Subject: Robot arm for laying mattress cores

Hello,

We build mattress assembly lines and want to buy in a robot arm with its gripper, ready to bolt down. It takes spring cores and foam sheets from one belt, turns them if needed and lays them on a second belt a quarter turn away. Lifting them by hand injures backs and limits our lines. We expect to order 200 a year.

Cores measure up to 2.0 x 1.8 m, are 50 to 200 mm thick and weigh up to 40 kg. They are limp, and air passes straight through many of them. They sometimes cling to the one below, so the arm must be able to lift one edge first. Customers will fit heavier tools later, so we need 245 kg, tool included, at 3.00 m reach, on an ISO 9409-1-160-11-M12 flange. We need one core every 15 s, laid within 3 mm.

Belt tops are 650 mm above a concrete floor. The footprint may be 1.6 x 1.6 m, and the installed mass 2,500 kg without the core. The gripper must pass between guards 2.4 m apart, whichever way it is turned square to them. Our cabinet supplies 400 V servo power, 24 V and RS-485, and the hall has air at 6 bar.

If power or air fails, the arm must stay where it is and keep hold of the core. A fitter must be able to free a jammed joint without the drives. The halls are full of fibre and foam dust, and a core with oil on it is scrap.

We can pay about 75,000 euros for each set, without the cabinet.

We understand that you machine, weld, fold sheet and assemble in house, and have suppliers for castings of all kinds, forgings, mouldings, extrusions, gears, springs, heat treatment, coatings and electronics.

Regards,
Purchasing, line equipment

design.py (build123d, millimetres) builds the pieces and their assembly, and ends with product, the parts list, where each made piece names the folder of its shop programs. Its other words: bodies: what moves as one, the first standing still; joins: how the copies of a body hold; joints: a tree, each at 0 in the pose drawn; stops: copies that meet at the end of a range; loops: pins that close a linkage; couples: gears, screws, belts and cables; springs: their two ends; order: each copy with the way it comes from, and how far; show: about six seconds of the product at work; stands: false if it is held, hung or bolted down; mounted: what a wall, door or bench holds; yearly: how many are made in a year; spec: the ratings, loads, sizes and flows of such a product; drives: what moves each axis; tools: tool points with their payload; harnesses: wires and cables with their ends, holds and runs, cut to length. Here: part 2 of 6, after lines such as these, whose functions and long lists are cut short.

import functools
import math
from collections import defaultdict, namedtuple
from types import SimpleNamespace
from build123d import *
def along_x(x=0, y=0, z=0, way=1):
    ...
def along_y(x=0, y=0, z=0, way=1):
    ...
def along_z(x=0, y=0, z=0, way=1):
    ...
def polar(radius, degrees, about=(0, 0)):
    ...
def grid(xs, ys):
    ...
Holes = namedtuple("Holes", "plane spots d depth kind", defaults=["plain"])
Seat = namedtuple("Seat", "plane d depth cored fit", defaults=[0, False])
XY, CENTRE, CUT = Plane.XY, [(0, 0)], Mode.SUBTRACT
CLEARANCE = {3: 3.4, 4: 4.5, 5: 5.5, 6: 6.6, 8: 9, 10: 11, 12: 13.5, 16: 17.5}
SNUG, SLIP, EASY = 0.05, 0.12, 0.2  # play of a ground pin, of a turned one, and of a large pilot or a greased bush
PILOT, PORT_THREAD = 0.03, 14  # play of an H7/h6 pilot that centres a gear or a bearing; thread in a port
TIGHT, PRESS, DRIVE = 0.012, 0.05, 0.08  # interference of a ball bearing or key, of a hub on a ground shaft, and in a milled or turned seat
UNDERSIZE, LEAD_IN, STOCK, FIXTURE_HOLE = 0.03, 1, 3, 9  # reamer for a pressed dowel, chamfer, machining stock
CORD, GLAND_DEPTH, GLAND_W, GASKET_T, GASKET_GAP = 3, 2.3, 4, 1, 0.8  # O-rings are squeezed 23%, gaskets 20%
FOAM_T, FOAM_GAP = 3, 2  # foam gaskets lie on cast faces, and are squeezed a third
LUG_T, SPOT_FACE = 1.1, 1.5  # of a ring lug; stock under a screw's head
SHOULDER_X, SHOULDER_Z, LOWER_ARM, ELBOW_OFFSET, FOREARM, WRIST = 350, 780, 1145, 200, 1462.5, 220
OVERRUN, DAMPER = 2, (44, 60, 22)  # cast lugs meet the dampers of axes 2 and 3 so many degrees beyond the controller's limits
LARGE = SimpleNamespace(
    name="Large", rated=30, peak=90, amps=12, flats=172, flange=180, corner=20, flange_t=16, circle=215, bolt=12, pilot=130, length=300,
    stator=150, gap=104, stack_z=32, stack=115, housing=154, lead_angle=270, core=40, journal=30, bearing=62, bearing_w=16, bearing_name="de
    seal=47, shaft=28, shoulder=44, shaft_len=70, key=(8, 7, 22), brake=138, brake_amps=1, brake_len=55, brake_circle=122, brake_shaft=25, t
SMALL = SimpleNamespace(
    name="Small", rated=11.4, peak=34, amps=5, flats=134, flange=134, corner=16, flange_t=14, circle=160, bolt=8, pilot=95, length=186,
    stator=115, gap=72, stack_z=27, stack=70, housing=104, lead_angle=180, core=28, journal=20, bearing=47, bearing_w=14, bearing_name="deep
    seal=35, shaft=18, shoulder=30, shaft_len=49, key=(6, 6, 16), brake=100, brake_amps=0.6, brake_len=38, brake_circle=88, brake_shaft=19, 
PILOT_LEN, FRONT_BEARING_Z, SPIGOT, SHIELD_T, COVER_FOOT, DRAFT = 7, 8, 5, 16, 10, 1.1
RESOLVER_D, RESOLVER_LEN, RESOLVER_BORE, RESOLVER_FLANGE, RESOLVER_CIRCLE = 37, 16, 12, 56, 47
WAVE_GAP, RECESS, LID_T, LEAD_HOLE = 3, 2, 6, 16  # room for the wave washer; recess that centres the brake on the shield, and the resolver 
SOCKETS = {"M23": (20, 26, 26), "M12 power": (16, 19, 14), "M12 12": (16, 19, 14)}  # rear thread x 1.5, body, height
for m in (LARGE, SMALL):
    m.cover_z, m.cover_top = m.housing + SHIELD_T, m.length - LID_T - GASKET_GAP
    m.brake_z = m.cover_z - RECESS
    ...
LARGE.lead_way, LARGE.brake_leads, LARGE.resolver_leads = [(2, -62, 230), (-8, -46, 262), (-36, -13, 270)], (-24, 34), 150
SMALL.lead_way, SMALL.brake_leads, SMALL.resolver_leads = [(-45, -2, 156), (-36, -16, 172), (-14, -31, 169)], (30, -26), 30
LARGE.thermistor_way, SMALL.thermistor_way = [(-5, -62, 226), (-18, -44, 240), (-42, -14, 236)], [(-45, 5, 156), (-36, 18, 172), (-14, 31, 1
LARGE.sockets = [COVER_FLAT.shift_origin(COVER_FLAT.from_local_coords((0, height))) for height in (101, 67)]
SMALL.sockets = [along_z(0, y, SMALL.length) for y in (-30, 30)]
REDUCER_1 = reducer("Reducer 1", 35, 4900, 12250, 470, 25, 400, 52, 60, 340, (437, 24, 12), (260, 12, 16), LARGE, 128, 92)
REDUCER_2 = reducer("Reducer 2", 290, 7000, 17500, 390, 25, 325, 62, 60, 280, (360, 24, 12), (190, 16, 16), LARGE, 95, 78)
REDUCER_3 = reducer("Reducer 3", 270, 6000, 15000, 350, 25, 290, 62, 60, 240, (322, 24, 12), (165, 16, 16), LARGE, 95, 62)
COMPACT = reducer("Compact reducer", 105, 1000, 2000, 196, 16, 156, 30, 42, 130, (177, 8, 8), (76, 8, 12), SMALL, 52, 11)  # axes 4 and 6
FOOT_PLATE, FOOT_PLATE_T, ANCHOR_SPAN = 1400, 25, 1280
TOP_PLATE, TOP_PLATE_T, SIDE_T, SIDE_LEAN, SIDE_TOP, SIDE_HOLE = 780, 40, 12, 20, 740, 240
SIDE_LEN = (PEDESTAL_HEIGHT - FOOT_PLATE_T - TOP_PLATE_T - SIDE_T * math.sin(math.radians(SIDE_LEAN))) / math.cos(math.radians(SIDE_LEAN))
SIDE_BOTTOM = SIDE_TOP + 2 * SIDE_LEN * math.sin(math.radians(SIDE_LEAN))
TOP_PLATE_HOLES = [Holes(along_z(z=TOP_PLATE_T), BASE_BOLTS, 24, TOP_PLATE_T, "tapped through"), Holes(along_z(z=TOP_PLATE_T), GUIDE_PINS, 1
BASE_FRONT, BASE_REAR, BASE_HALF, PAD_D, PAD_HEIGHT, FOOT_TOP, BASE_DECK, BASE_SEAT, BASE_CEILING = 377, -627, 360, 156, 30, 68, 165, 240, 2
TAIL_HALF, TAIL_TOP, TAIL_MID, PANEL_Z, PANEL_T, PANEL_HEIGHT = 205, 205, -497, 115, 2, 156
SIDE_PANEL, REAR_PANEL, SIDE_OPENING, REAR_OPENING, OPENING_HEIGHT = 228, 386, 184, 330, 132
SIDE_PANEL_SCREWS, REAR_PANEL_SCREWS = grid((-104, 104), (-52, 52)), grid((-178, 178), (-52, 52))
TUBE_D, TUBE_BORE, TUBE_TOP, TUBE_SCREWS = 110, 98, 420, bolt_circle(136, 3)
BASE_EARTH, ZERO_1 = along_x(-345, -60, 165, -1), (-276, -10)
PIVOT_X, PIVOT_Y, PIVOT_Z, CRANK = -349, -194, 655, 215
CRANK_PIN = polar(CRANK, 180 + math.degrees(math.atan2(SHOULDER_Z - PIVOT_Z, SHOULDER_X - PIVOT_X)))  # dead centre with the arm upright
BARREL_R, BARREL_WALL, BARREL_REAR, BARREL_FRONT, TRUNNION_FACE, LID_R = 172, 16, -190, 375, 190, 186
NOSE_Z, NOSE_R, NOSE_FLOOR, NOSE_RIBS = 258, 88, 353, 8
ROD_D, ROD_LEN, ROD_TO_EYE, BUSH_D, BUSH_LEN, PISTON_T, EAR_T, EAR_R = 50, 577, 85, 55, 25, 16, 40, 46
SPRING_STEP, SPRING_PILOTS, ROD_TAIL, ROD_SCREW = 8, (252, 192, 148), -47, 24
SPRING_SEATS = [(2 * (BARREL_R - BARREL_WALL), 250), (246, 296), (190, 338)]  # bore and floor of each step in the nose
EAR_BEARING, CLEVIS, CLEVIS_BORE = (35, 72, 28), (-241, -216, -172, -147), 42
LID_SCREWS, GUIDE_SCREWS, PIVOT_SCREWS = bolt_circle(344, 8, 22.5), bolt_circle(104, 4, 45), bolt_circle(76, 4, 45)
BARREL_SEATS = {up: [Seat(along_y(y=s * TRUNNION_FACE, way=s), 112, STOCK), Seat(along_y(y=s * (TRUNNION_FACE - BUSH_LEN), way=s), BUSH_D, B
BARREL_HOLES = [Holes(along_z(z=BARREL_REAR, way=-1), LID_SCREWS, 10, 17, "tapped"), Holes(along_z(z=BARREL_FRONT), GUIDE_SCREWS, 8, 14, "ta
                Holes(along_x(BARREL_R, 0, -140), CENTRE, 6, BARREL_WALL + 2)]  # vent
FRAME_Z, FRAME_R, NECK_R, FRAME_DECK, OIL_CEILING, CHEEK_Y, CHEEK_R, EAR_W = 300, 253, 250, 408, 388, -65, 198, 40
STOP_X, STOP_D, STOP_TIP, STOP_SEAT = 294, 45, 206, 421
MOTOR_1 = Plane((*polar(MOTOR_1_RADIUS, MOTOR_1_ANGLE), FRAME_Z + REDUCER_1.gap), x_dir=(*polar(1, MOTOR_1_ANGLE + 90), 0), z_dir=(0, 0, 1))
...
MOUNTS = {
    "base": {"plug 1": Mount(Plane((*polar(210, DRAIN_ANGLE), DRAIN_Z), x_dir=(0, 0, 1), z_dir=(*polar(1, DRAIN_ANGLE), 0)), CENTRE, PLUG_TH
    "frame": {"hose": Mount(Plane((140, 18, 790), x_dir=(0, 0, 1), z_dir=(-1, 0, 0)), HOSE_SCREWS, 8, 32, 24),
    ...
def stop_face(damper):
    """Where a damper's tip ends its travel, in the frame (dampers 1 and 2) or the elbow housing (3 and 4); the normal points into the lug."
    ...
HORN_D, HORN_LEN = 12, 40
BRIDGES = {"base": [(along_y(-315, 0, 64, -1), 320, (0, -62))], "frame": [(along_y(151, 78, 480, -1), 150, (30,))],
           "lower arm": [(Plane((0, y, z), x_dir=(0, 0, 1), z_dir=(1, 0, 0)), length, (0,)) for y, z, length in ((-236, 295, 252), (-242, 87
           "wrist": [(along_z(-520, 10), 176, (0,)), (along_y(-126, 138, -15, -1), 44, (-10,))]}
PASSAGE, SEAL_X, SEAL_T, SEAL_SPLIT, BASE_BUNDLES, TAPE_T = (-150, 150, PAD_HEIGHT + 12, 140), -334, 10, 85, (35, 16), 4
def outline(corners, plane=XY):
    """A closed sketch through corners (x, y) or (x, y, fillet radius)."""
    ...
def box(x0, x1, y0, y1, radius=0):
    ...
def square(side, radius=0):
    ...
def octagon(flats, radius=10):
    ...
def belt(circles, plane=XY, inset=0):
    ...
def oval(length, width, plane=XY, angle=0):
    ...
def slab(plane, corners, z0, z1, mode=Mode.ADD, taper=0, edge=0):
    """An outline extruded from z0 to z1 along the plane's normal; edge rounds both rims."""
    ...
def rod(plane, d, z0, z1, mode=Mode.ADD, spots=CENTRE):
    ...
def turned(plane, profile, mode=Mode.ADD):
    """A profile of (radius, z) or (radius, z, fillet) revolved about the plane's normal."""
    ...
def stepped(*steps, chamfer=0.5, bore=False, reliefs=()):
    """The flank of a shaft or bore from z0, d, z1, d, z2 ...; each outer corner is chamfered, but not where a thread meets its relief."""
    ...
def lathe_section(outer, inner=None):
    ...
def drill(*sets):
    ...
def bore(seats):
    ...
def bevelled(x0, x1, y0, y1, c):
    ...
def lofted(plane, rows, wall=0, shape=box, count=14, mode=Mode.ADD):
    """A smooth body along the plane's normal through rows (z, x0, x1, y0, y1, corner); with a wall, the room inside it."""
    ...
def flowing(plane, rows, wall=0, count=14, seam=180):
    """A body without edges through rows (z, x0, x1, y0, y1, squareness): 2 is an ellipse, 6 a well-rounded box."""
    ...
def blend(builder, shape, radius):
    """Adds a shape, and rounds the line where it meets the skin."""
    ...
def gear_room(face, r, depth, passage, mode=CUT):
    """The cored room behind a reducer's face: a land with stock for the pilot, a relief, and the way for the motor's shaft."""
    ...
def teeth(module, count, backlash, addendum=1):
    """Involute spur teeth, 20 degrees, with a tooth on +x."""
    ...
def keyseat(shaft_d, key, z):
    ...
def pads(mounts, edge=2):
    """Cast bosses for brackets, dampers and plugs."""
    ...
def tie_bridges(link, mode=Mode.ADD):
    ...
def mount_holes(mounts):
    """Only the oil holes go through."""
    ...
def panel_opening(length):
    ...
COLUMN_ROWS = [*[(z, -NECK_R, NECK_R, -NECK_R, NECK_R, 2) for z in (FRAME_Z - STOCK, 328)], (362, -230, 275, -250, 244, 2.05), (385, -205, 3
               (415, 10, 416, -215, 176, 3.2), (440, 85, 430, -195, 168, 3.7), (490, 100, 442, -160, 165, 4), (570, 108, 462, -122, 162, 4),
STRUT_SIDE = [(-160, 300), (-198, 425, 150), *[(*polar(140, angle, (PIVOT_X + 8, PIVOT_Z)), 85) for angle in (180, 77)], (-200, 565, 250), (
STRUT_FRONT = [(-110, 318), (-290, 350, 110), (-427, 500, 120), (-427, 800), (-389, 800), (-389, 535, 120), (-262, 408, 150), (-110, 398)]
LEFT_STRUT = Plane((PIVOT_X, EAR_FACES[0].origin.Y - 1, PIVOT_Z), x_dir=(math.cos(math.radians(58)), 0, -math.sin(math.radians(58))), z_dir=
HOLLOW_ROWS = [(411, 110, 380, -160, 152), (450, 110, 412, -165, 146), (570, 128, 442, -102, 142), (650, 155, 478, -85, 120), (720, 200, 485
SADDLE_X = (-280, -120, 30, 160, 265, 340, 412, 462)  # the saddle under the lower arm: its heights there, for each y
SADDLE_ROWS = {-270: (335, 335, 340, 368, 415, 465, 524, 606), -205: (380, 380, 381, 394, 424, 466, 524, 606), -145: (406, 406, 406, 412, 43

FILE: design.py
def saddle():
    sections = []
    for y, heights in SADDLE_ROWS.items():
        floor = list(zip(SADDLE_X, heights))
        with BuildSketch(along_y(y=y, way=-1)) as section:
            with BuildLine():
                Spline(*floor)
                Polyline(floor[-1], (560, floor[-1][1]), (560, 900), (floor[0][0], 900), floor[0])
            make_face()
        sections.append(section.sketch.face())
    return loft(sections, mode=Mode.PRIVATE)


@functools.cache
def frame_casting():
    shoulder, side, wall = along_y(SHOULDER_X, 0, SHOULDER_Z), along_y(way=-1), STOP_Y[1] + 4
    front_stop, rear_stop = ([(p.X, p.Z) for p in (stop_face(k).from_local_coords((x, 0)) for x in (outer, -60))] for k, outer in ((1, 20), (2, 32)))
    with BuildPart() as room:  # the hollow column under the cheek
        loft([outline([corner[:2] for corner in bevelled(*sides, 56)], XY.offset(z)).face() for z, *sides in HOLLOW_ROWS], ruled=True)
        slab(side, [(0, 395), (240, 398), (356, 456, 200), (420, 496), (560, 496), (560, 720), (0, 720)], -wall - 20, 300, CUT)
        rod(along_z(STOP_X), 80, 400, STOP_SEAT + 32, CUT)
        turned(shoulder, [(0, -100), (186, -100), (186, 26), (178, 34), (150, 34), (166, 200), (0, 200)], CUT)
        rod(along_y(214, 0, 508), 112, -60, 36)
        extrude(oval(130, 60, along_y(210, 100, 515), 90), 100)
        extrude(oval(150, 90, along_x(60, 62, 525), 90), 85)  # the harness comes in here
        rod(MOUNTS["frame"]["plug 6"].plane, 38, -130, 0, CUT)  # carries the drain of axis 2 across the hollow
        tie_bridges("frame", CUT)
    with BuildPart() as swing:  # where the lower arm and its horn swing
        add(saddle())
        slab(side, [(0, 424), (230, 424, 200), (345, 480, 200), *rear_stop, (SHOULDER_X, 900), (0, 900)], -wall, 90)
        slab(side, box(100, 600, 612, 1000), -CHEEK_Y - 6, 200)
        rod(shoulder, 2 * CHEEK_R + 12, -200, CHEEK_Y + 6)
    with BuildPart() as bosses:
        rod(shoulder.rotated((0, -90, 0)), 2 * CHEEK_R, CHEEK_Y - STOCK, wall)
        rim = [(*polar((CHEEK_R + 5) / math.cos(math.radians(18)), angle, (SHOULDER_X, SHOULDER_Z)), CHEEK_R) for angle in (54, 18)]  # a band round the cheek, from the front stop to a lug
        slab(side, [front_stop[1], (*front_stop[0], 8), (front_stop[0][0] + 36, front_stop[0][1] - 4, 40), *rim, (rim[1][0], 634, 14), (470, 634, 8)], -wall - 8, -CHEEK_Y - 4, edge=4)
        slab(MOTOR_1, square(LARGE.flange + 6, 24), -80, -4, edge=20)
        slab(MOTOR_1, square(LARGE.flange - 2, LARGE.corner), -24, STOCK)
        slab(XY, box(ZERO_1[0] - 16, -180, ZERO_1[1] - 16, ZERO_1[1] + 16, 14), 362, 392)  # lug for the zero hole
        for face in EAR_FACES:
            rod(face, 100, -EAR_W, STOCK)
    with BuildPart() as strut:
        slab(side, STRUT_SIDE, 0, 500)
        slab(along_x(), STRUT_FRONT, -500, 100, Mode.INTERSECT)
        flanks = [face for face in strut.faces() if abs(face.normal_at().Y) < 1e-6]
        fillet([edge for edge in strut.edges() if sum(edge in face.edges() for face in flanks) == 1 and edge.center().Y < STRUT_FRONT[0][0] - 1], 15)
    with BuildPart() as left_strut:
        extrude(belt([(0, 0, 88), (305, 0, 66)], LEFT_STRUT), EAR_W - 2)
        fillet([edge for face in left_strut.faces().filter_by(Axis.Y) for edge in face.edges()], 14)
        slab(along_x(-200), [(-80, 350), (20, 350), (20, 500), (-10, 420, 60)], 0, 36)  # gusset at its foot
    with BuildPart() as cores:
        gear_room(CHEEK_FACE, REDUCER_2, REDUCER_2.length + 4, 56, Mode.ADD)
        land = REDUCER_1.body / 2 - STOCK
        turned(XY, [(0, 280), (land, 280), (land, FRAME_Z + SEAT_DEPTH), (land + 5, FRAME_Z + SEAT_DEPTH), (land + 5, 357), (150, OIL_CEILING), (58, OIL_CEILING), (58, FRAME_DECK), (72, FRAME_DECK), (80, 445), (0, 445)])
        rod(MOTOR_1, 56, -74, 10)
        slab(MOTOR_1, square(LARGE.flange + 12, 18), STOCK + 0.5, 90)
        rod(along_z(STOP_X), STOP_D - 2 * STOCK, FRAME_Z, STOP_SEAT - STOCK)
        rod(along_z(STOP_X), 64, FRAME_Z, STOP_SEAT - 50)
        for face in EAR_FACES:
            rod(face, 44, -EAR_W - 5, 10)
    with BuildPart() as frame:
        add(flowing(XY, COLUMN_ROWS, count=20))
        blend(frame, turned(shoulder.rotated((0, -90, 0)), [(0, -150), (CHEEK_R, -150), (CHEEK_R, 50, 70), (156, 122, 14), (0, 122)], Mode.PRIVATE), 30)
        add(swing.part, mode=CUT)
        add([strut.part, left_strut.part])
        turned(XY, [(0, FRAME_Z - STOCK), (FRAME_R, FRAME_Z - STOCK), (FRAME_R, 326), (FRAME_R - 8, 332), (0, 332)])
        turned(along_z(STOP_X), [(0, 356), (42, 356, 8), (56, 420), (0, 420)])
        add(bosses.part)
        turned(shoulder, [(0, MOTOR_2.origin.Y + STOCK), (154, MOTOR_2.origin.Y + STOCK), (166, 62), (143, 108), (144, 200), (0, 200)], CUT)
        pads(MOUNTS["frame"].values(), 0)
        add([room.part, cores.part], mode=CUT)
    return frame.part


def make_frame():
    with BuildPart() as frame:
        add(frame_casting())
        slab(MOTOR_1, square(LARGE.flange + 2, 9), 0, STOCK + 1, CUT)
        bore(FRAME_SEATS)
        drill(*FRAME_HOLES, *mount_holes(MOUNTS["frame"].values()))
    return frame.part


@functools.cache
def lower_arm_casting():
    hub, head = along_y(), along_y(z=LOWER_ARM)
    slopes = [[(-326, 160), (-228, -190), (-400, -190), (-400, 160)], [(-326, 960), (-236, 1300), (-400, 1300), (-400, 960)]]
    with BuildPart() as room:
        lofted(XY, ARM_ROWS, ARM_WALL, bevelled, 20)
        slab(along_x(), [(-268, 40), (-310, 190), (-310, 945), (-272, 1090), (-200, 1090), (-200, 990), (0, 800), (0, 260), (-156, 150), (-156, 40)], -200, 200, Mode.INTERSECT)
        for plane, seat, mouth, hole in ((hub, HUB_SEAT, ARM_MOUTH, 110), (head, HEAD_SEAT, HEAD_MOUTH, 90)):
            floor = seat - HUB_WALL - STOCK
            turned(plane, [(0, -340), (mouth / 2 + 6, -340), (mouth / 2 - 2, floor, 6), (hole / 2, floor), (hole / 2, seat + 10), (0, seat + 10)])
        slab(along_y(way=-1), [(0, 925, 36), (92, 1100), (-92, 1100)], 230, 340)  # the harness leaves here
        for z in ARM_WINDOWS:
            extrude(oval(*ARM_WINDOW, along_y(0, -190, z), 90), 160)
    with BuildPart() as arm:
        lofted(XY, ARM_ROWS, 0, bevelled, 20)
        for (z, *row), way in ((ARM_ROWS[0], 1), (ARM_ROWS[-1], -1)):  # round ends about both axes
            revolve(outline([(0, row[2]), *bevelled(*row)[1:5], (0, row[3])], XY.offset(z)), Axis((0, 0, z), (0, way, 0)), 180)
        for slope in slopes:
            slab(along_x(), slope, -200, 200, CUT)
        turned(hub, [(0, -175), (160, -175), (156, HUB_SEAT + 5, 4), (0, HUB_SEAT + 5)])
        turned(head, [(0, -210), (137, -210), (134, HEAD_SEAT + 5, 4), (0, HEAD_SEAT + 5)])
        crank = Plane(x_dir=(CRANK_PIN[0], 0, CRANK_PIN[1]), z_dir=(0, 1, 0), origin=(0, 0, 0))
        for y0, y1 in (CLEVIS[:2], CLEVIS[2:]):  # lugs for the balancer's ear
            extrude(belt([(85, 0, 76), (CRANK, 0, 48)], crank.offset(y0)), y1 - y0)
        rod(crank, 2 * EAR_R + 12, CLEVIS[1], CLEVIS[2], CUT, [(CRANK, 0)])
        rod(crank, CLEVIS_BORE - 2 * STOCK, CLEVIS[0] - 1, CLEVIS[3] + 1, CUT, [(CRANK, 0)])
        slab(along_y(), box(-52, 52, -915, -185, 40), ARM_RIGHT - 1, ARM_RIGHT + 6, CUT, taper=60)  # channel behind the hose
        for x, z, length in ((-41, 241, 52), (38, 209, 52), (-50, 176, 30)):  # slots above the mouth
            extrude(oval(length, 22, along_y(x, ARM_RIGHT - 2, z), 90), 22, mode=CUT)
        slab(Plane((105, -303, 963), x_dir=(0, 0, 1), z_dir=(-1, 1, 0)), box(-28, 28, -12, 12, 6), -3, 5, CUT, taper=15)  # pocket in the front bevel
        loft([outline(box(x - 8, x + 3, y - 5, y + 5, 4), XY.offset(z)).face() for z, x, y in ARM_BEAD], ruled=True)
        (near, far), tip = STOP_RADII, STOP_Y[1] + 2  # horn for the dampers of axis 2
        slab(along_x().rotated((0, STOP_TURN, 0)), [(-165, 140), (-128, 140), (-122, near, 24), (tip, near, 2), (tip, far, 2), (-140, far, 40)], -STOP_BLOCK, STOP_BLOCK)
        seat = MOUNTS["lower arm"]["damper 4"].plane.origin  # horn for the rear damper of axis 3
        slab(along_y(0, seat.Y, seat.Z, -1), [(-100, -95), (-100, 50), (seat.X, 32, 2), (seat.X, -32, 2)], -DAMPER[0] / 2, DAMPER[0] / 2)
        add(room.part, mode=CUT)
        pads(MOUNTS["lower arm"].values())
        slab(MOUNTS["lower arm"]["hose"].plane, box(-20, 20, -15.5, 15.5), -16, 0)  # joins the hose bracket's bosses
        tie_bridges("lower arm")
    return arm.part


def make_lower_arm():
    with BuildPart() as arm:
        add(lower_arm_casting())
        bore(ARM_SEATS)
        drill(*ARM_HOLES, *mount_holes(MOUNTS["lower arm"].values()))
    return arm.part


# Rows along x: the gear case's crown, and the gusset from the drum to the nose. The gusset swells to the right, to meet the front damper.
CROWN_ROWS = [(-179, -134, 120, -120, 146, 2.1), (-172, -148, 135, -126, 172, 2.15), (-156, -151, 140, -128, 180, 2.2), (-80, -151, 140, -128, 180, 2.2), (-58, -146, 122, -124, 172, 2.15), (-49, -128, 84, -110, 150, 2.1)]
GUSSET_ROWS = [(50, -86, -52, -362, -70, 6), (112, -88, -34, -340, -60, 6), (170, -88, -20, -288, -50, 5), (250, -84, 14, -218, -50, 3.5), (305, -74, 36, -172, -50, 3), (316, -50, 24, -116, -60, 2.5)]
SWELL_ROWS = [(-140, -235, -72, -36, 70, 2.6), (-108, -205, -52, -14, 66, 3), (-76, -150, -22, -7, 54, 3.5), (-40, -92, 16, -4, 42, 4), (-6, -48, 34, -3, 32, 4), (6, -36, 30, -2, 27, 3.5), (10, -24, 20, 4, 20, 3)]


@functools.cache
def elbow_casting():
    line, elbow, rear = along_x(), along_y(z=-ELBOW_OFFSET), ELBOW_REAR - STOCK
    with BuildPart() as case:
        extrude(belt(GEAR_CASE, along_x(rear)), MOTOR_4.origin.X - 4 - rear)
        fillet(case.faces().sort_by(Axis.X)[-1].edges(), 22)
    with BuildPart() as room:
        turned(line, [(0, -92), (100, -92, 12), (100, 268, 12), (0, 268)])
        add(flowing(line, [(172, -88, -20, -284, -30, 5), GUSSET_ROWS[3], (262, -82, 18, -208, -50, 3.4)], 16, 5))
        turned(elbow, [(0, -130), (DRUM_R - 4, -130), (DRUM_R - 12, -26, 10), (0, -26)], CUT)
        slab(MOTOR_3, square(LARGE.flange + 44, 40), -20, 200, CUT)
        extrude(belt(GEAR_CASE, along_x(rear - 5), GEAR_CASE_RIM), REDUCER_4_X - STOCK - rear + 5)
        slab(line, box(-140, -26, -140, -46, 10), GEAR_4_X + 4, -90, CUT)
        add(flowing(line, [(x, -122, 104, 0, 180, 2) for x in (-158, -105)], 15, 2, 0))
        turned(line, [(0, GEAR_4_X + 4), (86, GEAR_4_X + 4, 4), (90, -108, 6), (140, -108), (140, -70), (100, -70), (100, -92, 10), (0, -92)], CUT)
        turned(line, [(0, -150), (67, -150), (67, -116), (63, -116), (63, -80), (58, -75), (58, 200), (88, 262), (88, FRONT_BEARING_X + STOCK), (92, FRONT_BEARING_X + STOCK), (92, 360), (0, 360)])
    with BuildPart() as housing:
        turned(line, [(0, -70), (138, -70), (116, -35, 30), (116, 236, 12), (129, 250, 8), (129, 318, 10), (118, 326, 3), (118, ELBOW_FRONT + STOCK), (0, ELBOW_FRONT + STOCK)])
        add(case.part)
        turned(elbow, [(0, ELBOW_Y - STOCK), (DRUM_R, ELBOW_Y - STOCK), (DRUM_R - 2, -52, 14), (152, -19, 14), (0, -19)])
        add(flowing(line, CROWN_ROWS, count=14, seam=0))
        add(flowing(line, GUSSET_ROWS, count=14, seam=90))
        stop = stop_face(3)
        add(flowing(Plane(stop.origin, x_dir=-stop.y_dir, z_dir=(0, -1, 0)), SWELL_ROWS, count=14))
        slab(stop, box(-40, 30, -60, 100), -10, 0, CUT)
        slab(XY, [(70, -106, 10), (215, -126, 60), (262, -124, 10), (262, -60, 10), (70, -60, 10)], -18, 4, edge=8)
        slab(along_x(), box(-170, 98, 60, 118, 12), 254, 300, edge=8)  # pad for extra equipment; its right end meets the rear damper
        slab(stop_face(4), [(-16, 29, 14), (130, 29), (130, -90), (66, -90), (50, -46, 50), (-16, -32, 20)], 0, 52, edge=8)
        slab(along_y(0, ELBOW_Y, -ELBOW_OFFSET), box(-12, 12, DRUM_R - 12, ZERO_3 + 12, 10), 2, 22)  # lug for the zero hole
        slab(XY, box(30, 205, -62, 76, 12), 80, ELBOW_TOP, edge=6)  # pad for the hose bracket
        slab(MOTOR_3, square(LARGE.flange + 14, 26), -3, 360, CUT)
        slab(MOTOR_3, square(LARGE.flange - 2, LARGE.corner), -12, STOCK)
        slab(MOTOR_4, square(MOTOR_ROOM, 26), -3, 400, CUT)
        slab(MOTOR_4, square(SMALL.flange, SMALL.corner), -12, STOCK)
        rod(ELBOW_FACE, 2 * DRUM_R + 6, STOCK, 80, CUT)
        pads(MOUNTS["elbow"].values())
        add(room.part, mode=CUT)
        gear_room(ELBOW_FACE, REDUCER_3, REDUCER_3.length + 4, 56)
        gear_room(REDUCER_4_FACE, COMPACT, COMPACT.length + 2, 44)
    return housing.part


def make_elbow_housing():
    with BuildPart() as housing:
        add(elbow_casting())
        slab(along_x(ELBOW_REAR, way=-1), square(800), 0, STOCK + 1, CUT)
        for face, m in ((MOTOR_3, LARGE), (MOTOR_4, SMALL)):
            slab(face, square(m.flange + 2, m.corner), 0, STOCK + 1, CUT)
        bore(ELBOW_SEATS)
        drill(*ELBOW_HOLES, *mount_holes(MOUNTS["elbow"].values()))
    return housing.part


# The forearm lies along x. Its journals: seal land, lock nut thread M90 x 2, spline, the hob's run-out, wheel and rear bearing; front bearing, seal land.
NUT_X = GEAR_4_X - GEAR_4_W
SPLINE_X, SPLINE_TIP = (NUT_X + 2, NUT_X + 2 + SPLINE_LEN), SPLINE_MODULE * (SPLINE_TEETH + 2)
REAR_JOURNALS = stepped(FOREARM_TAIL, REAR_SEAL[0], NUT_X - 20, 90, NUT_X - 3, 86, SPLINE_X[0], SPLINE_TIP, SPLINE_X[1], 90, GEAR_4_X - WHEEL_PILOT, REAR_BEARING[0] + PRESS, -105,
                        chamfer=1, reliefs=[(90, 86), (SPLINE_TIP, 90)])[:-2] + [((REAR_BEARING[0] + PRESS) / 2, -105)]
FRONT_JOURNALS = stepped(280, FRONT_BEARING[0] + PRESS, FRONT_BEARING_X + FRONT_BEARING[2], 160, 324, FRONT_SEAL[0], ELBOW_FRONT + 3, chamfer=1)[:-2] + [(FRONT_SEAL[0] / 2, ELBOW_FRONT + 3)]
FOREARM_SKIN = [(106, 362, 6), (92, 368, 10), (FOREARM_R, 560), (FOREARM_R - 2, FOREARM_END - 22, 5)]
FOREARM_ROOM = [(FOREARM_BORE / 2, FOREARM_TAIL - 10), (FOREARM_BORE / 2, 235, 40), (57, 290, 20), (58, 322, 10), (78, 346, 10), (76, 375), (68, 560), (68, FOREARM_END + 20)]


def window_outline(margin=0):
    x, y = WINDOW[0] / 2 + margin, WINDOW[1] / 2 + margin
    return bevelled(-x, x, -y, y, 28 + margin / 2)


def forearm_windows():
    for side in (1, -1):
        slab(along_y(WINDOW_X, way=side), window_outline(7), 50, WINDOW_Y)
        turned(along_y(630, way=side), [(0, 74), (24, 74), (20, 87, 2), (0, 87)])


@functools.cache
def forearm_casting():
    with BuildPart() as tube:
        turned(along_x(), [(0, FOREARM_TAIL - STOCK), (49, FOREARM_TAIL - STOCK), (54, -160), (54, -105), (47, -95), (47, 225, 30), (66, 279), (74, 280), (74, 316), (89, 318), (89, ELBOW_FRONT - 1), (106, ELBOW_FRONT), *FOREARM_SKIN,
                           (FLANGE_R, FOREARM_END - 22, 3), (FLANGE_R, FOREARM_END + STOCK), (82, FOREARM_END + STOCK + 1), (81, FOREARM_END + 9), (0, FOREARM_END + 9)])
        forearm_windows()
        turned(along_x(), lathe_section(FOREARM_ROOM), CUT)
        extrude(oval(WINDOW[0] - 40, WINDOW[1] - 24, along_y(WINDOW_X)), 120, both=True, mode=CUT)
    return tube.part


FOREARM_NOSE = [(FLANGE_R + 2, FOREARM_END), (78 - EASY / 2, FOREARM_END), (78 - EASY / 2, FOREARM_END + 5), (77 - EASY / 2, FOREARM_END + 6)]


def make_forearm():
    with BuildPart() as tube:
        add(forearm_casting())
        turned(along_x(), [(0, FOREARM_TAIL), *REAR_JOURNALS, (REAR_JOURNALS[-1][0], -90), (70, -90), (70, FOREARM_TAIL - 10), (0, FOREARM_TAIL - 10)], CUT)
        turned(along_x(), [(FRONT_JOURNALS[0][0], 278), *FRONT_JOURNALS, (120, ELBOW_FRONT + 3), (120, 278)], CUT)
        turned(along_x(), [*FOREARM_NOSE, (0, FOREARM_END + 6), (0, FOREARM_END + 20), (FLANGE_R + 2, FOREARM_END + 20)], CUT)
        with BuildSketch(along_x(SPLINE_X[0])):
            Circle(SPLINE_TIP / 2 + 2)
            add(teeth(SPLINE_MODULE, SPLINE_TEETH, 0, 1.2), mode=CUT)
        extrude(amount=SPLINE_LEN, mode=CUT)
        drill(*FOREARM_HOLES)
    return tube.part


WRIST_ROWS = [(-565, -92, 92, -92, 92, 88), (-510, -108, 112, -96, 96, 78), (-440, -138, 140, -98, 98, 56), (-370, -148, 150, -99, 99, 40), (THROAT_X, -148, 150, -99, 99, 30)]


@functools.cache
def wrist_casting():
    with BuildPart() as room:
        lofted(along_x(), WRIST_ROWS, 13, count=10)
        slab(along_x(), box(-120, 200, -200, 200), -552, MOTOR_5_X - 30, Mode.INTERSECT)
        rod(along_x(), 136, WRIST_REAR - 10, -540)
        slab(MOTOR_5, square(MOTOR_ROOM, 26), -3, 300)
        extrude(belt(LEFT_PRONG, along_y(y=FORK_GAP + 14), 20), 60)
        turned(along_y(), [(0, 100), (80, 100), (76, SUPPORT_Y + SUPPORT_BEARING[2], 3), (0, SUPPORT_Y + SUPPORT_BEARING[2])], CUT)
        turned(along_y(), [(0, -170), (118, -170), (118, -143), (97, -143), (97, -126), (102, -126), (102, -90), (57, -90), (57, SUPPORT_Y + STOCK), (59.5, SUPPORT_Y + STOCK), (59.5, 150), (0, 150)])
        for side in (1, -1):  # pockets in the right prong
            slab(along_y(), [(-228, side * 22, 10), (-138, side * 22, 10), (-96, side * 112, 10), (-228, side * 102, 10)], RIGHT_FACE + 16, -FORK_GAP + 0.5)
        slab(along_y(), [(-262, -88, 8), (-240, -94, 8), (-240, 94, 8), (-262, 88, 8)], RIGHT_FACE - 10, RIGHT_FACE + 13)
    with BuildPart() as prongs:
        extrude(belt(RIGHT_PRONG, along_y(y=-FORK_GAP)), RIGHT_FACE - STOCK + FORK_GAP)
        extrude(belt(LEFT_PRONG, along_y(y=FORK_GAP)), LEFT_FACE + STOCK - FORK_GAP)
        fillet([edge for edge in prongs.edges() if abs(abs(edge.center().Y) - FORK_GAP) < 0.1], 12)
    with BuildPart() as housing:
        lofted(along_x(), WRIST_ROWS, count=10)
        turned(along_x(), [(0, WRIST_REAR - STOCK), (FLANGE_R, WRIST_REAR - STOCK), (FLANGE_R, WRIST_REAR + 32, 8), (FOREARM_R, WRIST_REAR + 34, 10), (FOREARM_R, -590, 12), (96, -578, 6), (96, -558, 6), (84, -548), (0, -545)])
        add(prongs.part)
        add(room.part, mode=CUT)
        slab(MOTOR_5, square(SMALL.flange, SMALL.corner), -8, STOCK)
        rod(MOTOR_5, PINION_WAY, -40, 10, CUT)
        tie_bridges("wrist")
    return housing.part

def make_wrist_housing():
    with BuildPart() as housing:
        add(wrist_casting())
        for face in (along_y(y=RIGHT_FACE, way=-1), along_y(y=LEFT_FACE)):
            slab(face, square(1000), 0, STOCK + 1, CUT)
        slab(MOTOR_5, square(SMALL.flange + 2, SMALL.corner), 0, STOCK + 1, CUT)
        bore(WRIST_SEATS)
        drill(*WRIST_HOLES)
    return housing.part


TILT_ROWS = [(TILT_REAR - STOCK, -90, 98, -90, 90, 22), (40, -90, 98, -90, 90, 28), (100, -90, 94, -90, 90, 50), (124, -90, 90, -90, 90, 76)]


@functools.cache
def tilt_casting():
    with BuildPart() as body:
        lofted(along_x(), TILT_ROWS, count=8)
        turned(along_x(), [(0, 100), (88, 100), (100, 116, 8), (100, REDUCER_6_X + STOCK), (0, REDUCER_6_X + STOCK)])
        turned(along_y(), [(0, -96), (87, -96, 2), (88, -75), (0, -75)])
        turned(along_y(), [(0, 80), (58, 80), (56, TRUNNION_BOSS + STOCK, 1), (0, TRUNNION_BOSS + STOCK)])
        slab(along_x(TILT_REAR, way=-1), square(300), STOCK, 30, CUT)
        slab(MOTOR_6, square(MOTOR_ROOM, 26), -3, 300, CUT)
        slab(MOTOR_6, square(SMALL.flange, SMALL.corner), -8, STOCK)
        pads(MOUNTS["tilt"].values())
        gear_room(along_x(REDUCER_6_X), COMPACT, COMPACT.length + 2, 44)
        rod(along_y(), 70, -100, -70, CUT)
        rod(along_y(), TRUNNION_BORE, 70, 110, CUT)
        slab(along_x(), box(70, 90, -13, 13, 5), -100, 0, CUT)  # cable way to motor 6
    return body.part


def make_tilt_body():
    with BuildPart() as body:
        add(tilt_casting())
        slab(along_x(TILT_REAR, way=-1), square(300), 0, 30, CUT)
        slab(MOTOR_6, square(SMALL.flange + 2, SMALL.corner), 0, STOCK + 1, CUT)
        bore(TILT_SEATS)
        drill(*TILT_HOLES, *mount_holes(MOUNTS["tilt"].values()))
    return body.part


HOOD_FLANGE = 8
HOOD_HOLES = [Holes(along_z(z=HOOD_FLANGE), HOOD_SCREWS, CLEARANCE[5], HOOD_FLANGE)]
HOOD_SEATS = {"+Z": [Seat(along_z(*spot, HOOD_FLANGE), 11, SPOT_FACE) for spot in HOOD_SCREWS]}
HOOD_ROWS = [(-STOCK, -84, 96, -84, 84, 48), (28, -83, 95, -81, 81, 48), (58, -72, 94, -66, 66, 40), (80, -58, 91, -51, 51, 34), (HOOD_LEN, -48, 84, -42, 42, 28)]


def hood_casting():
    with BuildPart() as room:
        lofted(XY, HOOD_ROWS, COVER_WALL, count=8)
        slab(XY, square(300), HOOD_LEN - 6, HOOD_LEN + 1, CUT)
    with BuildPart() as hood:
        lofted(XY, HOOD_ROWS, count=8)
        slab(XY, box(*TILT_ROWS[0][1:]), -STOCK, HOOD_FLANGE + SPOT_FACE, taper=2)
        add(room.part, mode=CUT)
    return hood.part


def make_motor_hood():
    with BuildPart() as hood:
        add(hood_casting())
        slab(XY, square(300), -STOCK - 1, 0, CUT)
        bore(HOOD_SEATS)
        drill(*HOOD_HOLES)
    return hood.part


# Cast covers: z = 0 on the joint face. Each has its outline, depth, crown radius, rim, screws, thread and the height of the screw seats.
Cover = namedtuple("Cover", "circles depth crown rim screws thread seat")
GEAR_COVER = Cover(GEAR_CASE, GEAR_COVER_DEPTH, 30, GEAR_CASE_RIM, GEAR_CASE_SCREWS, 8, 16)
RIGHT_COVER = Cover(RIGHT_PRONG, RIGHT_COVER_DEPTH, 26, 22, RIGHT_SCREWS, 8, 12)
LEFT_COVER = Cover(LEFT_PRONG, 30, 20, 18, LEFT_SCREWS, 6, 14)
COVER_WALL = 7


def belt_edge(circles):
    return belt(circles).face().outer_wire()


def cover_casting(cover):
    with BuildPart() as room:
        extrude(belt(cover.circles, XY.offset(-STOCK), cover.rim), cover.depth - COVER_WALL + STOCK)
        draft(room.faces().sort_by(Axis.Z)[1:-1], XY.offset(-STOCK), 2)
        fillet(room.faces().sort_by(Axis.Z)[-1].edges(), 4)
    with BuildPart() as pan:
        extrude(belt(cover.circles, XY.offset(-STOCK)), cover.depth + STOCK)
        draft(pan.faces().sort_by(Axis.Z)[1:-1], XY.offset(-STOCK), 2)
        fillet(pan.faces().sort_by(Axis.Z)[-1].edges(), cover.crown)
        add(room.part, mode=CUT)
        top, edge, r = cover.depth, belt_edge(cover.circles), cover.thread + 0.5
        for spot in cover.screws:  # a flute for each screw, open to the outside
            outward = edge.closest_points(Vector(*spot))[0] - Vector(*spot)
            slab(Plane((*spot, 0), x_dir=outward, z_dir=(0, 0, 1)), box(1 - r, 30, -r, r, r - 1), cover.seat + SPOT_FACE, top + 1, CUT, taper=-2)
        if cover is GEAR_COVER:  # boss for the rear seal
            turned(XY, [(0, top + 4), (76, top + 4, 3), (80, top - 2), (74, top - 20), (0, top - 20)])
            turned(XY, [(0, top - 21), (43, top - 21), (44, top + 5), (0, top + 5)], CUT)
        if cover is RIGHT_COVER:  # dished over axis 5, with a boss over the idler
            turned(XY, [(0, top - 3), (86, top - 3), (88, top + 1), (0, top + 1)], CUT)
            turned(along_z(IDLER_X), [(0, top - 1), (50, top - 1), (45, top + 3), (0, top + 3)])
            turned(XY, [(90, top - 1), (92, top + 2), (96, top + 2), (98, top - 1)])
            for spot in ((-183, 4), (-158, -2), (-302, -30)):  # dimples
                turned(along_z(*spot, top + 3 * (abs(spot[0] - IDLER_X) < 45)), [(0, -1.5), (3, -1.5), (5, 0.5), (0, 0.5)], CUT)
            pads([COVER_PLUGS])
        if cover is LEFT_COVER:
            pads([WRIST_MOUNT])
    return pan.part


def cover_seats(cover):
    return {"+Z": [Seat(along_z(z=cover.depth - 10), REAR_SEAL[1], 14, 86, True)] * (cover is GEAR_COVER)}


def screw_seats(cover):
    return [Seat(along_z(*spot, cover.seat), HEADS[cover.thread][0] + 0.8, SPOT_FACE) for spot in cover.screws]


def cover_holes(cover):
    dowels = [Holes(along_z(way=-1), [(x, -y) for x, y in GEAR_CASE_DOWELS], 8 + EASY, 9)] * (cover is GEAR_COVER)
    mounts = [COVER_MOUNT] * (cover is GEAR_COVER) + [COVER_PLUGS] * (cover is RIGHT_COVER) + [WRIST_MOUNT] * (cover is LEFT_COVER)
    return [Holes(along_z(z=cover.seat), cover.screws, CLEARANCE[cover.thread], cover.seat), *dowels, *mount_holes(mounts)]


def finished_cover(cover):
    with BuildPart() as pan:
        add(cover_casting(cover))
        slab(XY, square(1000), -STOCK - 1, 0, CUT)
        bore({**cover_seats(cover), "screws": screw_seats(cover)})
        drill(*cover_holes(cover))
    return pan.part


def make_gear_cover():
    return finished_cover(GEAR_COVER)


def make_right_wrist_cover():
    return finished_cover(RIGHT_COVER)


def make_left_wrist_cover():
    return finished_cover(LEFT_COVER)


def gasket(cover, dowels=()):
    with BuildPart() as sheet:
        extrude(belt(cover.circles, inset=0.5), GASKET_T)
        extrude(belt(cover.circles, inset=cover.rim), GASKET_T, mode=CUT)
        rod(XY, CLEARANCE[cover.thread], 0, GASKET_T, CUT, [*cover.screws, *dowels])
    return sheet.part


def make_gear_cover_gasket():
    return gasket(GEAR_COVER, GEAR_CASE_DOWELS)


def make_wrist_gasket():
    return gasket(RIGHT_COVER)


def make_left_wrist_gasket():
    return gasket(LEFT_COVER)


def make_hood_gasket():
    with BuildPart() as sheet:
        slab(XY, box(*TILT_ROWS[0][1:]), 0, GASKET_T)
        slab(XY, box(-77, 90, -77, 77, 44), 0, GASKET_T, CUT)
        rod(XY, CLEARANCE[5], 0, GASKET_T, CUT, HOOD_SCREWS)
    return sheet.part


def barrel_casting():
    rear, tip = BARREL_REAR - STOCK, BARREL_FRONT - 4
    with BuildPart() as barrel:
        turned(XY, [(0, rear), (LID_R, rear), (LID_R, -162, 5), (BARREL_R, -156, 6), (BARREL_R, 190, 20), (BARREL_R + 4, 205, 20), (BARREL_R, 220, 20), (BARREL_R, NOSE_Z, 50), (NOSE_R, tip, 12), (72, tip), (70, BARREL_FRONT + STOCK), (0, BARREL_FRONT + STOCK)])
        for side in (1, -1):
            turned(along_y(way=side), [(0, 140), (84, 140), (54, TRUNNION_FACE - 3), (53, TRUNNION_FACE + STOCK), (0, TRUNNION_FACE + STOCK)])
            slab(along_z(y=side * BARREL_R), box(-2, 2, -2, 2, 1.5), 90, NOSE_Z - 18)  # seam of the mould
        for k in range(NOSE_RIBS):
            slab(along_y(way=-1).rotated((0, 0, 360 * (k + 0.5) / NOSE_RIBS)), [(BARREL_R - 4, NOSE_Z - 4, 8), (NOSE_R + 22, tip - 6, 40), (NOSE_R - 10, tip - 1, 8), (BARREL_R - 40, NOSE_Z - 4, 8)], -7, 7, edge=5)
        slab(along_y(way=-1), [(-140, 70, 10), (-BARREL_R - 9, 130, 40), (-BARREL_R - 9, NOSE_Z - 14, 30), (-140, NOSE_Z + 36, 10)], -42, 42, edge=8)  # pad for the warning plate
        floors = [rear - 5] + [z for _, z in SPRING_SEATS]
        steps = [(d / 2, z) for (d, top), low in zip(SPRING_SEATS, floors) for z in (low, top)]
        turned(XY, [(0, floors[0]), *steps, (70, floors[-1]), (62, NOSE_FLOOR, 4), (37, NOSE_FLOOR), (37, 400), (0, 400)], CUT)
    return barrel.part


GUIDE_D, LID_SPIGOT = 80, 318


def make_balancer_barrel():
    with BuildPart() as barrel:
        add(barrel_casting())
        bore({"+Z": [Seat(along_z(z=BARREL_FRONT), 150, STOCK), Seat(along_z(z=NOSE_FLOOR - 1), GUIDE_D, BARREL_FRONT - NOSE_FLOOR + 1, fit=True)],
              "-Z": [Seat(along_z(z=BARREL_REAR, way=-1), 400, STOCK), Seat(along_z(z=BARREL_REAR + 6, way=-1), LID_SPIGOT, 6, fit=True)], **BARREL_SEATS})
        drill(*BARREL_HOLES)
    return barrel.part


# ======== Pedestal and sheet metal ========

def pierced(corners, *hole_sets):
    """A flat blank: its outline, less (diameter, spots) holes."""
    with BuildSketch() as blank:
        add(outline(corners))
        for d, spots in hole_sets:
            if spots:
                with Locations(*spots):
                    Circle(d / 2, mode=CUT)
    return blank.sketch


def plate(blank, thickness, *holes):
    with BuildPart() as part:
        extrude(blank, thickness)
        drill(*holes)
    return part.part


def make_foot_plate():
    with BuildPart() as foot:
        extrude(pierced(square(FOOT_PLATE, 40), (40, grid((-ANCHOR_SPAN / 2, ANCHOR_SPAN / 2), (-ANCHOR_SPAN / 2, 0, ANCHOR_SPAN / 2)))), FOOT_PLATE_T)
        slab(XY, square(900, 80), 0, FOOT_PLATE_T, CUT)
    return foot.part


def make_pedestal_side():
    return plate(pierced([(-SIDE_BOTTOM / 2, 0), (SIDE_BOTTOM / 2, 0), (SIDE_TOP / 2, SIDE_LEN), (-SIDE_TOP / 2, SIDE_LEN)], (SIDE_HOLE, [(0, SIDE_LEN / 2)])), SIDE_T)


def make_top_plate():
    return plate(pierced(square(TOP_PLATE, 12), (400, CENTRE)), TOP_PLATE_T, *TOP_PLATE_HOLES)


BOARD, BOARD_T, BOARD_SCREWS, STANDOFF = (150, 90), 1.6, grid((-68, 68), (-38, 38)), 10
SMALL_BOARD, SMALL_BOARD_SCREWS = (100, 80), grid((-44, 44), (-34, 34))
BRAKE_BOARD_X, BUTTONS, EARTH_STUD = -105, grid((-24, 0, 24), (26, 2)), (125, 52)
BUTTON_THREAD, LONG_STANDOFF = 16, 20
CELL_AT, CELL_HOLES = (14, 30), (10.4, 27.4)  # the backup cell's holder
POWER_INLET, POWER_INLET_SCREWS, SIGNAL_INLET, TOOL_INLET, AIR_INLET = (35, 86), grid((-16, 16), (-51.5, 51.5)), (125, 0), (62, 28), (62, -20)


def make_right_panel():
    return plate(pierced(box(-SIDE_PANEL / 2, SIDE_PANEL / 2, -PANEL_HEIGHT / 2, PANEL_HEIGHT / 2, 6), (6.6, SIDE_PANEL_SCREWS)), PANEL_T)


def make_left_panel():
    return plate(pierced(box(-SIDE_PANEL / 2, SIDE_PANEL / 2, -PANEL_HEIGHT / 2, PANEL_HEIGHT / 2, 6), (6.6, SIDE_PANEL_SCREWS), (4.2, BOARD_SCREWS)), PANEL_T)


def make_connector_plate():
    with BuildPart() as panel:
        extrude(pierced(box(-REAR_PANEL / 2, REAR_PANEL / 2, -PANEL_HEIGHT / 2, PANEL_HEIGHT / 2, 6), (6.6, [*REAR_PANEL_SCREWS, EARTH_STUD]), (4.5, POWER_INLET_SCREWS), (20.2, [SIGNAL_INLET, TOOL_INLET, AIR_INLET]),
                        (4.2, [(x + BRAKE_BOARD_X, y) for x, y in SMALL_BOARD_SCREWS]), (BUTTON_THREAD + EASY, [(x + BRAKE_BOARD_X, y) for x, y in BUTTONS])), PANEL_T)
        slab(XY, box(-POWER_INLET[0] / 2, POWER_INLET[0] / 2, -POWER_INLET[1] / 2, POWER_INLET[1] / 2, 2), 0, PANEL_T, CUT)
    return panel.part


def panel_gasket(length, opening, screws):
    with BuildPart() as frame:
        extrude(pierced(box(-length / 2, length / 2, -PANEL_HEIGHT / 2, PANEL_HEIGHT / 2, 6), (CLEARANCE[6], screws)), FOAM_T)
        slab(XY, panel_opening(opening), 0, FOAM_T, CUT)
    return frame.part


def make_side_panel_gasket():
    return panel_gasket(SIDE_PANEL, SIDE_OPENING, SIDE_PANEL_SCREWS)


def make_rear_panel_gasket():
    return panel_gasket(REAR_PANEL, REAR_OPENING, REAR_PANEL_SCREWS)


def passage_seal(low, high):
    """The part of the passage's foam between two heights; the cast horns and the cables go through it."""
    plane, _, horns = BRIDGES["base"][0]
    with BuildPart() as half:
        slab(XY, box(*PASSAGE, 12), 0, SEAL_T)
        for horn, bundle_d in zip(horns, BASE_BUNDLES):
            rod(XY, HORN_D, 0, SEAL_T, CUT, [(-horn, plane.origin.Z)])
            rod(XY, bundle_d + 2 * TAPE_T, 0, SEAL_T, CUT, [(-horn, plane.origin.Z + (BRIDGE_D + bundle_d) / 2)])
        slab(XY, box(PASSAGE[0] - 1, PASSAGE[1] + 1, low, high), -1, SEAL_T + 1, Mode.INTERSECT)
    return half.part


def make_lower_passage_seal():
    return passage_seal(PASSAGE[2] - 1, SEAL_SPLIT)


def make_upper_passage_seal():
    return passage_seal(SEAL_SPLIT, PASSAGE[3] + 1)


def make_window_cover():
    return plate(pierced(window_outline(), (CLEARANCE[5], WINDOW_SCREWS)), PANEL_T)


def bracket_web(b):
    """The upright web of an angle bracket, from the end of its bend."""
    (x0, x1), low, top = b.head, b.height - b.strip / 2, b.height + b.strip / 2
    right = [(b.half, low, 4), (x1, low, 6)] * (x1 > b.half)
    left = [(x0, low, 6), (-b.half, low, 4)] * (x0 < -b.half)
    holes = [(x, b.height) for x in b.clamps] or [(0, b.height - 9), (0, b.height + 9)]  # for the clamps' screws, or for a cable tie
    return pierced([(-b.half, b.t + b.radius), (b.half, b.t + b.radius), *right, (x1, top, 6), (x0, top, 6), *left], (CLEARANCE[8], holes))


def bracket_foot(b):
    return pierced([(-b.half, FOOT_Y, 6), (b.half, FOOT_Y, 6), (b.half, b.web - b.radius), (-b.half, b.web - b.radius)], (CLEARANCE[8], b.screws))


def angle_bracket(b):
    with BuildPart() as bracket:
        extrude(bracket_foot(b), b.t)
        revolve(bracket.faces().sort_by(Axis.Y)[-1], Axis((0, b.web - b.radius, b.t + b.radius), (1, 0, 0)), 90)
        extrude(along_y(y=b.web + b.t, way=-1) * bracket_web(b), b.t)
    return bracket.part


def make_cable_bracket():
    return angle_bracket(CABLE_BRACKET)


def make_frame_hose_bracket():
    return angle_bracket(FRAME_BRACKET)


def make_hose_outrigger():
    return angle_bracket(OUTRIGGER)


def flat_stay(stay):
    return plate(pierced(stay.corners, (CLEARANCE[8], HOSE_SCREWS + [clamp[:2] for clamp in stay.clamps.values()])), stay.t)


def make_hose_hoop():
    return flat_stay(HOOP)


def make_hose_carrier():
    return flat_stay(CARRIER)


def make_arm_hose_bracket():
    return angle_bracket(ARM_BRACKET)


def channel(floor, walls, width):
    """The floor lies along y. The walls are drawn with x up from the end of their bend, and are folded toward +z on both sides."""
    edge = width / 2 - 2 * SHEET_T
    with BuildPart() as part:
        extrude(floor, SHEET_T)
        for side, wall in grid((1, -1), walls.faces()):
            span = wall.bounding_box()
            revolve(outline(box(span.min.Y, span.max.Y, 0, SHEET_T), along_x(side * edge)), Axis((side * edge, 0, 2 * SHEET_T), (0, -side, 0)), 90)
            extrude(Plane((side * width / 2, 0, 2 * SHEET_T), x_dir=(0, 0, 1), z_dir=(-1, 0, 0)) * wall, SHEET_T, (-side, 0, 0))
    return part.part


POSTS = {"Long post": MOUNTS["elbow"]["front posts"], "Short post": MOUNTS["elbow"]["rear post"]}


def hose_rail_blanks():
    holes = [mount.plane.origin.X + x for mount in POSTS.values() for x, _ in mount.spots] + [RAIL_CLAMP_X] + [OUTRIGGER_X + x for x, _ in OUTRIGGER.screws]
    edge, lip = RAIL_W / 2 - 2 * SHEET_T, RAIL_LIP - 2 * SHEET_T
    return pierced(box(-edge, edge, *RAIL_ENDS), (CLEARANCE[8], grid([0], holes))), outline([(0, RAIL_ENDS[0]), (lip, RAIL_ENDS[0], 6), (lip, RAIL_ENDS[1], 6), (0, RAIL_ENDS[1])])


def make_hose_rail():
    return channel(*hose_rail_blanks(), RAIL_W)


def make_torque_arm():
    """It keeps the sleeve of the rotary union from turning; the oil plug is reached through it."""
    tip, plug = WRIST + sum(SLEEVE_Z) / 2, MOUNTS["tilt"]["plug 1"].plane.origin.X
    flank = [(46, 36, 10), (110, 36, 40), (tip + 12, 12, 8)]
    return plate(pierced([(x, -y, r) for x, y, r in flank] + flank[::-1], (CLEARANCE[8], TORQUE_SCREWS), (26, [(plug, 0)]), (CLEARANCE[6], [(tip, 0)])), TORQUE_T)


def bare_board(size, screws):
    return plate(pierced(box(-size[0] / 2, size[0] / 2, -size[1] / 2, size[1] / 2), (3.2, screws)), BOARD_T)


def make_measurement_board():
    return bare_board(BOARD, BOARD_SCREWS + [(CELL_AT[0] + x, CELL_AT[1]) for x in CELL_HOLES])


def make_brake_board():
    return bare_board(SMALL_BOARD, SMALL_BOARD_SCREWS)


def make_gripper_board():
    return bare_board(BOARD, BOARD_SCREWS)


# ======== Motors ========

def housing_casting(m):
    top, shoulder = m.housing + STOCK, FRONT_BEARING_Z + m.bearing_w
    with BuildPart() as housing:
        slab(along_z(z=m.flange_t, way=-1), square(m.flange, m.corner), 0, m.flange_t + 2, taper=DRAFT)
        slab(XY, octagon(m.flats), m.flange_t, top, taper=DRAFT)
        turned(XY, [(0, -PILOT_LEN - 2), (m.pilot / 2 + 2, -PILOT_LEN - 2), (m.pilot / 2 + 3, 0), (0, 0)])
        turned(XY, [(0, -10), (m.seal / 2 - 3, -10), (m.seal / 2 - 2, shoulder), (m.stator / 2 - 5, shoulder), (m.stator / 2 - 2, top), (0, top)], CUT)
    return housing.part


def housing_bore(m):
    return stepped(-PILOT_LEN, m.seal, m.stack_z, m.stator, m.housing, bore=True)


def bearing_seat(m):
    """The front bearing floats in its bore; a wave washer under it holds the rotor against the fixed rear bearing."""
    return Seat(along_z(z=FRONT_BEARING_Z - WAVE_GAP), m.bearing + 2 * TIGHT, m.bearing_w + WAVE_GAP, m.seal - 6, True)


def housing_nose(m):
    return [(m.pilot / 2 - PILOT / 2 - 0.5, -PILOT_LEN), (m.pilot / 2 - PILOT / 2, 0.5 - PILOT_LEN), (m.pilot / 2 - PILOT / 2, 0), (0.68 * m.flange, 0)]


def housing_holes(m):
    return [Holes(along_z(way=-1), m.bolts, CLEARANCE[m.bolt], m.flange_t), Holes(along_z(z=m.housing), m.ties, m.tie, 3 * m.tie + 1, "tapped")]


def motor_housing(m):
    with BuildPart() as housing:
        add(housing_casting(m))
        turned(XY, lathe_section([*housing_nose(m), (0.68 * m.flange, m.housing)], housing_bore(m)), Mode.INTERSECT)
        bore({"+Z": [bearing_seat(m)]})
        drill(*housing_holes(m))
    return housing.part


def shield_casting(m):
    with BuildPart() as shield:
        slab(XY, octagon(m.rear_flats), -2, SHIELD_T + 2, taper=DRAFT)
        turned(XY, [(0, -SPIGOT - 2), (m.stator / 2 + 2, -SPIGOT - 2), (m.stator / 2 + 3, -2), (0, -2)])
        turned(XY, [(0, -10), (m.bearing / 2 - 7, -10), (m.bearing / 2 - 6, 20), (0, 20)], CUT)
    return shield.part


def shield_section(m):
    nose = [(m.stator / 2 - PILOT / 2 - 0.5, -SPIGOT), (m.stator / 2 - PILOT / 2, 0.5 - SPIGOT), (m.stator / 2 - PILOT / 2, 0), (0.56 * m.rear_flats, 0), (0.56 * m.rear_flats, SHIELD_T)]
    return nose, stepped(-SPIGOT, m.bearing - TIGHT, m.bearing_w - SPIGOT, m.bearing - 8, SHIELD_T - RECESS, m.brake + PILOT, SHIELD_T, bore=True)


def shield_holes(m):
    top = along_z(z=SHIELD_T)
    return [Holes(top, m.ties, CLEARANCE[m.tie], SHIELD_T), Holes(top.offset(-RECESS), m.brake_bolts, 5, 13.5, "tapped"), Holes(top, [polar(m.lead_r, m.lead_angle)], LEAD_HOLE, SHIELD_T + SPIGOT)]


def motor_shield(m):
    with BuildPart() as shield:
        add(shield_casting(m))
        turned(XY, lathe_section(*shield_section(m)), Mode.INTERSECT)
        drill(*shield_holes(m))
    return shield.part


def flutes(m, z0, z1, wider=0, taper=0):
    """Room for the four screws that hold the cover."""
    for angle in range(4):
        slab(XY.rotated((0, 0, 22.5 + 90 * angle)), box(m.tie_circle / 2 - m.tie + 0.3 - wider, m.tie_circle, -m.tie - 1 - wider, m.tie + 1 + wider, m.tie - 1 + wider), z0, z1, CUT, taper=taper)


def motor_cover_casting(m):
    """A sleeve, open at the top, so that the leads are soldered and the earth lug is screwed down before the lid goes on."""
    foot, top, inside = m.cover_z - 2, m.cover_top + 2, m.brake / 2 + 3
    with BuildPart() as cover:
        slab(XY, octagon(m.rear_flats), foot, top, taper=DRAFT)
        turned(XY, [(0, foot), (inside, foot), (inside - (top - foot) / 50, top), (0, top)], CUT)
        slab(Plane(m.earth.location * Rot(0, 0, m.earth_angle)), box(-6, 11, -6, 6, 3), -12, 0)
        flutes(m, m.cover_z + COVER_FOOT, top + 1, taper=-DRAFT)
    return cover.part


def socket_holes(m, drop=0, depth=20):
    return [Holes(plane.offset(-drop), CENTRE, SOCKETS[kind][0], depth, "tapped fine") for plane, kind in zip(m.sockets, (m.power, "M12 12"))]


def motor_cover_holes(m):
    return [Holes(along_z(z=m.cover_z + COVER_FOOT), m.ties, CLEARANCE[m.tie], COVER_FOOT), Holes(along_z(z=m.cover_top), m.lid_screws, 4, 11, "tapped"),
            Holes(m.earth, CENTRE, 4, 12, "tapped through"), *socket_holes(m) * (m is LARGE)]


def motor_cover(m):
    with BuildPart() as cover:
        add(motor_cover_casting(m))
        slab(XY, square(300), m.cover_z, m.cover_top, Mode.INTERSECT)
        drill(*motor_cover_holes(m))
    return cover.part


SMALL_LID_HOLES = socket_holes(SMALL, SMALL.length - LID_T, LID_T)


def motor_lid(m, thickness, opening=0, holes=()):
    lean = round((m.cover_top - m.cover_z) * math.tan(math.radians(DRAFT)))
    with BuildPart() as lid:
        extrude(pierced(octagon(m.rear_flats - 2 * lean, 10 - lean), (CLEARANCE[4], m.lid_screws), (opening, CENTRE * bool(opening))), thickness)
        flutes(m, 0, thickness, lean)
        drill(*holes)
    return lid.part


def shaft_profile(m):
    return stepped(-m.shaft_len, m.shaft, -m.shoulder, m.journal + TIGHT, FRONT_BEARING_Z + m.bearing_w, m.core + PRESS, m.rear_bearing_z, m.journal + TIGHT,
                   m.rear_bearing_z + m.bearing_w, m.brake_shaft - SNUG, m.resolver_z, RESOLVER_BORE - PILOT, m.resolver_z + RESOLVER_LEN, chamfer=0.3)


def end_thread(m, z):
    """A screw in it draws the gear up to the shoulder, so that no force passes through the bearings."""
    return Holes(along_z(z=z, way=-1), CENTRE, 10 if m is LARGE else 5, 14, "tapped")


def motor_shaft(m):
    with BuildPart() as shaft:
        turned(XY, lathe_section(shaft_profile(m)))
        keyseat(m.shaft, m.key, m.key_z)
        keyseat(m.brake_shaft, m.key, m.brake_key_z)
        drill(end_thread(m, -m.shaft_len))
    return shaft.part


def make_large_motor_housing():
    return motor_housing(LARGE)


def make_large_motor_shield():
    return motor_shield(LARGE)


def make_large_motor_cover():
    return motor_cover(LARGE)


def make_large_motor_lid():
    return motor_lid(LARGE, LID_T)


def make_large_motor_gasket():
    return motor_lid(LARGE, GASKET_T, LARGE.brake)


def make_large_motor_shaft():
    return motor_shaft(LARGE)


def make_small_motor_housing():
    return motor_housing(SMALL)


def make_small_motor_shield():
    return motor_shield(SMALL)


def make_small_motor_cover():
    return motor_cover(SMALL)


def make_small_motor_lid():
    return motor_lid(SMALL, LID_T, holes=SMALL_LID_HOLES)


def make_small_motor_gasket():
    return motor_lid(SMALL, GASKET_T, SMALL.brake + 4)


def make_small_motor_shaft():
    return motor_shaft(SMALL)


# ======== Turned pieces ========
Round = namedtuple("Round", "outer inner holes", defaults=[None, ()])


def through(z, spots, thread, depth=None):
    return Holes(along_z(z=z), spots, CLEARANCE[thread], depth or z)


CABLE_TUBE = Round(stepped(-8, 156, 0, TUBE_D - EASY, TUBE_TOP - BASE_CEILING, chamfer=1), stepped(-8, TUBE_BORE, TUBE_TOP - BASE_CEILING, chamfer=2, bore=True), [through(0, [(x, -y) for x, y in TUBE_SCREWS], 6, 8)])
STOP_COUNTERBORE = 111
STOP_PIN = Round(stepped(0, STOP_D - SLIP, STOP_SEAT - STOP_TIP, chamfer=2), stepped(0, 20, STOP_COUNTERBORE, 13.5, STOP_SEAT - STOP_TIP, chamfer=0, bore=True))
# A screw in the lid's jacking thread pushes the rod out and holds the springs, so that the pins go in and out without load
LID_BOSS = 43
BALANCER_LID = Round(stepped(-LID_BOSS, 130, -16, 2 * LID_R, 0, LID_SPIGOT - EASY, 5, chamfer=1), [(0, -28), (35, -28), (35, 4), (36, 5)],
                     [through(0, LID_SCREWS, 10, 16), Holes(along_z(z=-LID_BOSS, way=-1), CENTRE, PLUG_THREAD, LID_BOSS - 28, "tapped fine")])
PISTON_TOP, ROD_RELIEF, RELIEF_LEN = 3 * SPRING_STEP, 19.6, 7
PISTON = Round(stepped(-PISTON_T, 306, *[size for k, d in enumerate(SPRING_PILOTS) for size in (k * SPRING_STEP, d)], PISTON_TOP, chamfer=1), stepped(-PISTON_T, ROD_SCREW + 1, PISTON_TOP, chamfer=0, bore=True))
ROD_THREADS = [(ROD_TAIL, PISTON_TOP - RELIEF_LEN), (ROD_LEN + RELIEF_LEN, ROD_LEN + 30)]
PISTON_ROD = Round(stepped(ROD_TAIL, ROD_SCREW, ROD_THREADS[0][1], ROD_RELIEF, PISTON_TOP, ROD_D - EASY, ROD_LEN, ROD_RELIEF, ROD_THREADS[1][0], ROD_SCREW, ROD_THREADS[1][1], chamfer=1.5, reliefs=[(ROD_SCREW, ROD_RELIEF)]))
GUIDE_LEN, GUIDE_NOSE, WIPER = 200, 32, (68, 8)
GUIDE_NIPPLE = Holes(along_y(0, -43, 19, -1), CENTRE, 6, 12, "tapped through")
ROD_GUIDE = Round(stepped(-GUIDE_LEN, GUIDE_D - 2, -28, GUIDE_D - SLIP, 0, 124, 14, 86, GUIDE_NOSE, chamfer=1),
                  stepped(-GUIDE_LEN, BUSH_D, BUSH_LEN - GUIDE_LEN + 1, 52, 13 - BUSH_LEN, BUSH_D, 14, WIPER[0] - 2, GUIDE_NOSE - WIPER[1], WIPER[0], GUIDE_NOSE, bore=True), [through(14, GUIDE_SCREWS, 8), GUIDE_NIPPLE])
PIVOT_TIP = -EAR_W - 3 - BUSH_LEN
GREASE_WAY = [Holes(along_z(z=12), CENTRE, 6, 8, "tapped"), Holes(along_z(z=12), CENTRE, 5, -PIVOT_TIP), Holes(along_y(0, ROD_D / 2, PIVOT_TIP + 12), CENTRE, 6, ROD_D)]  # it opens across the load
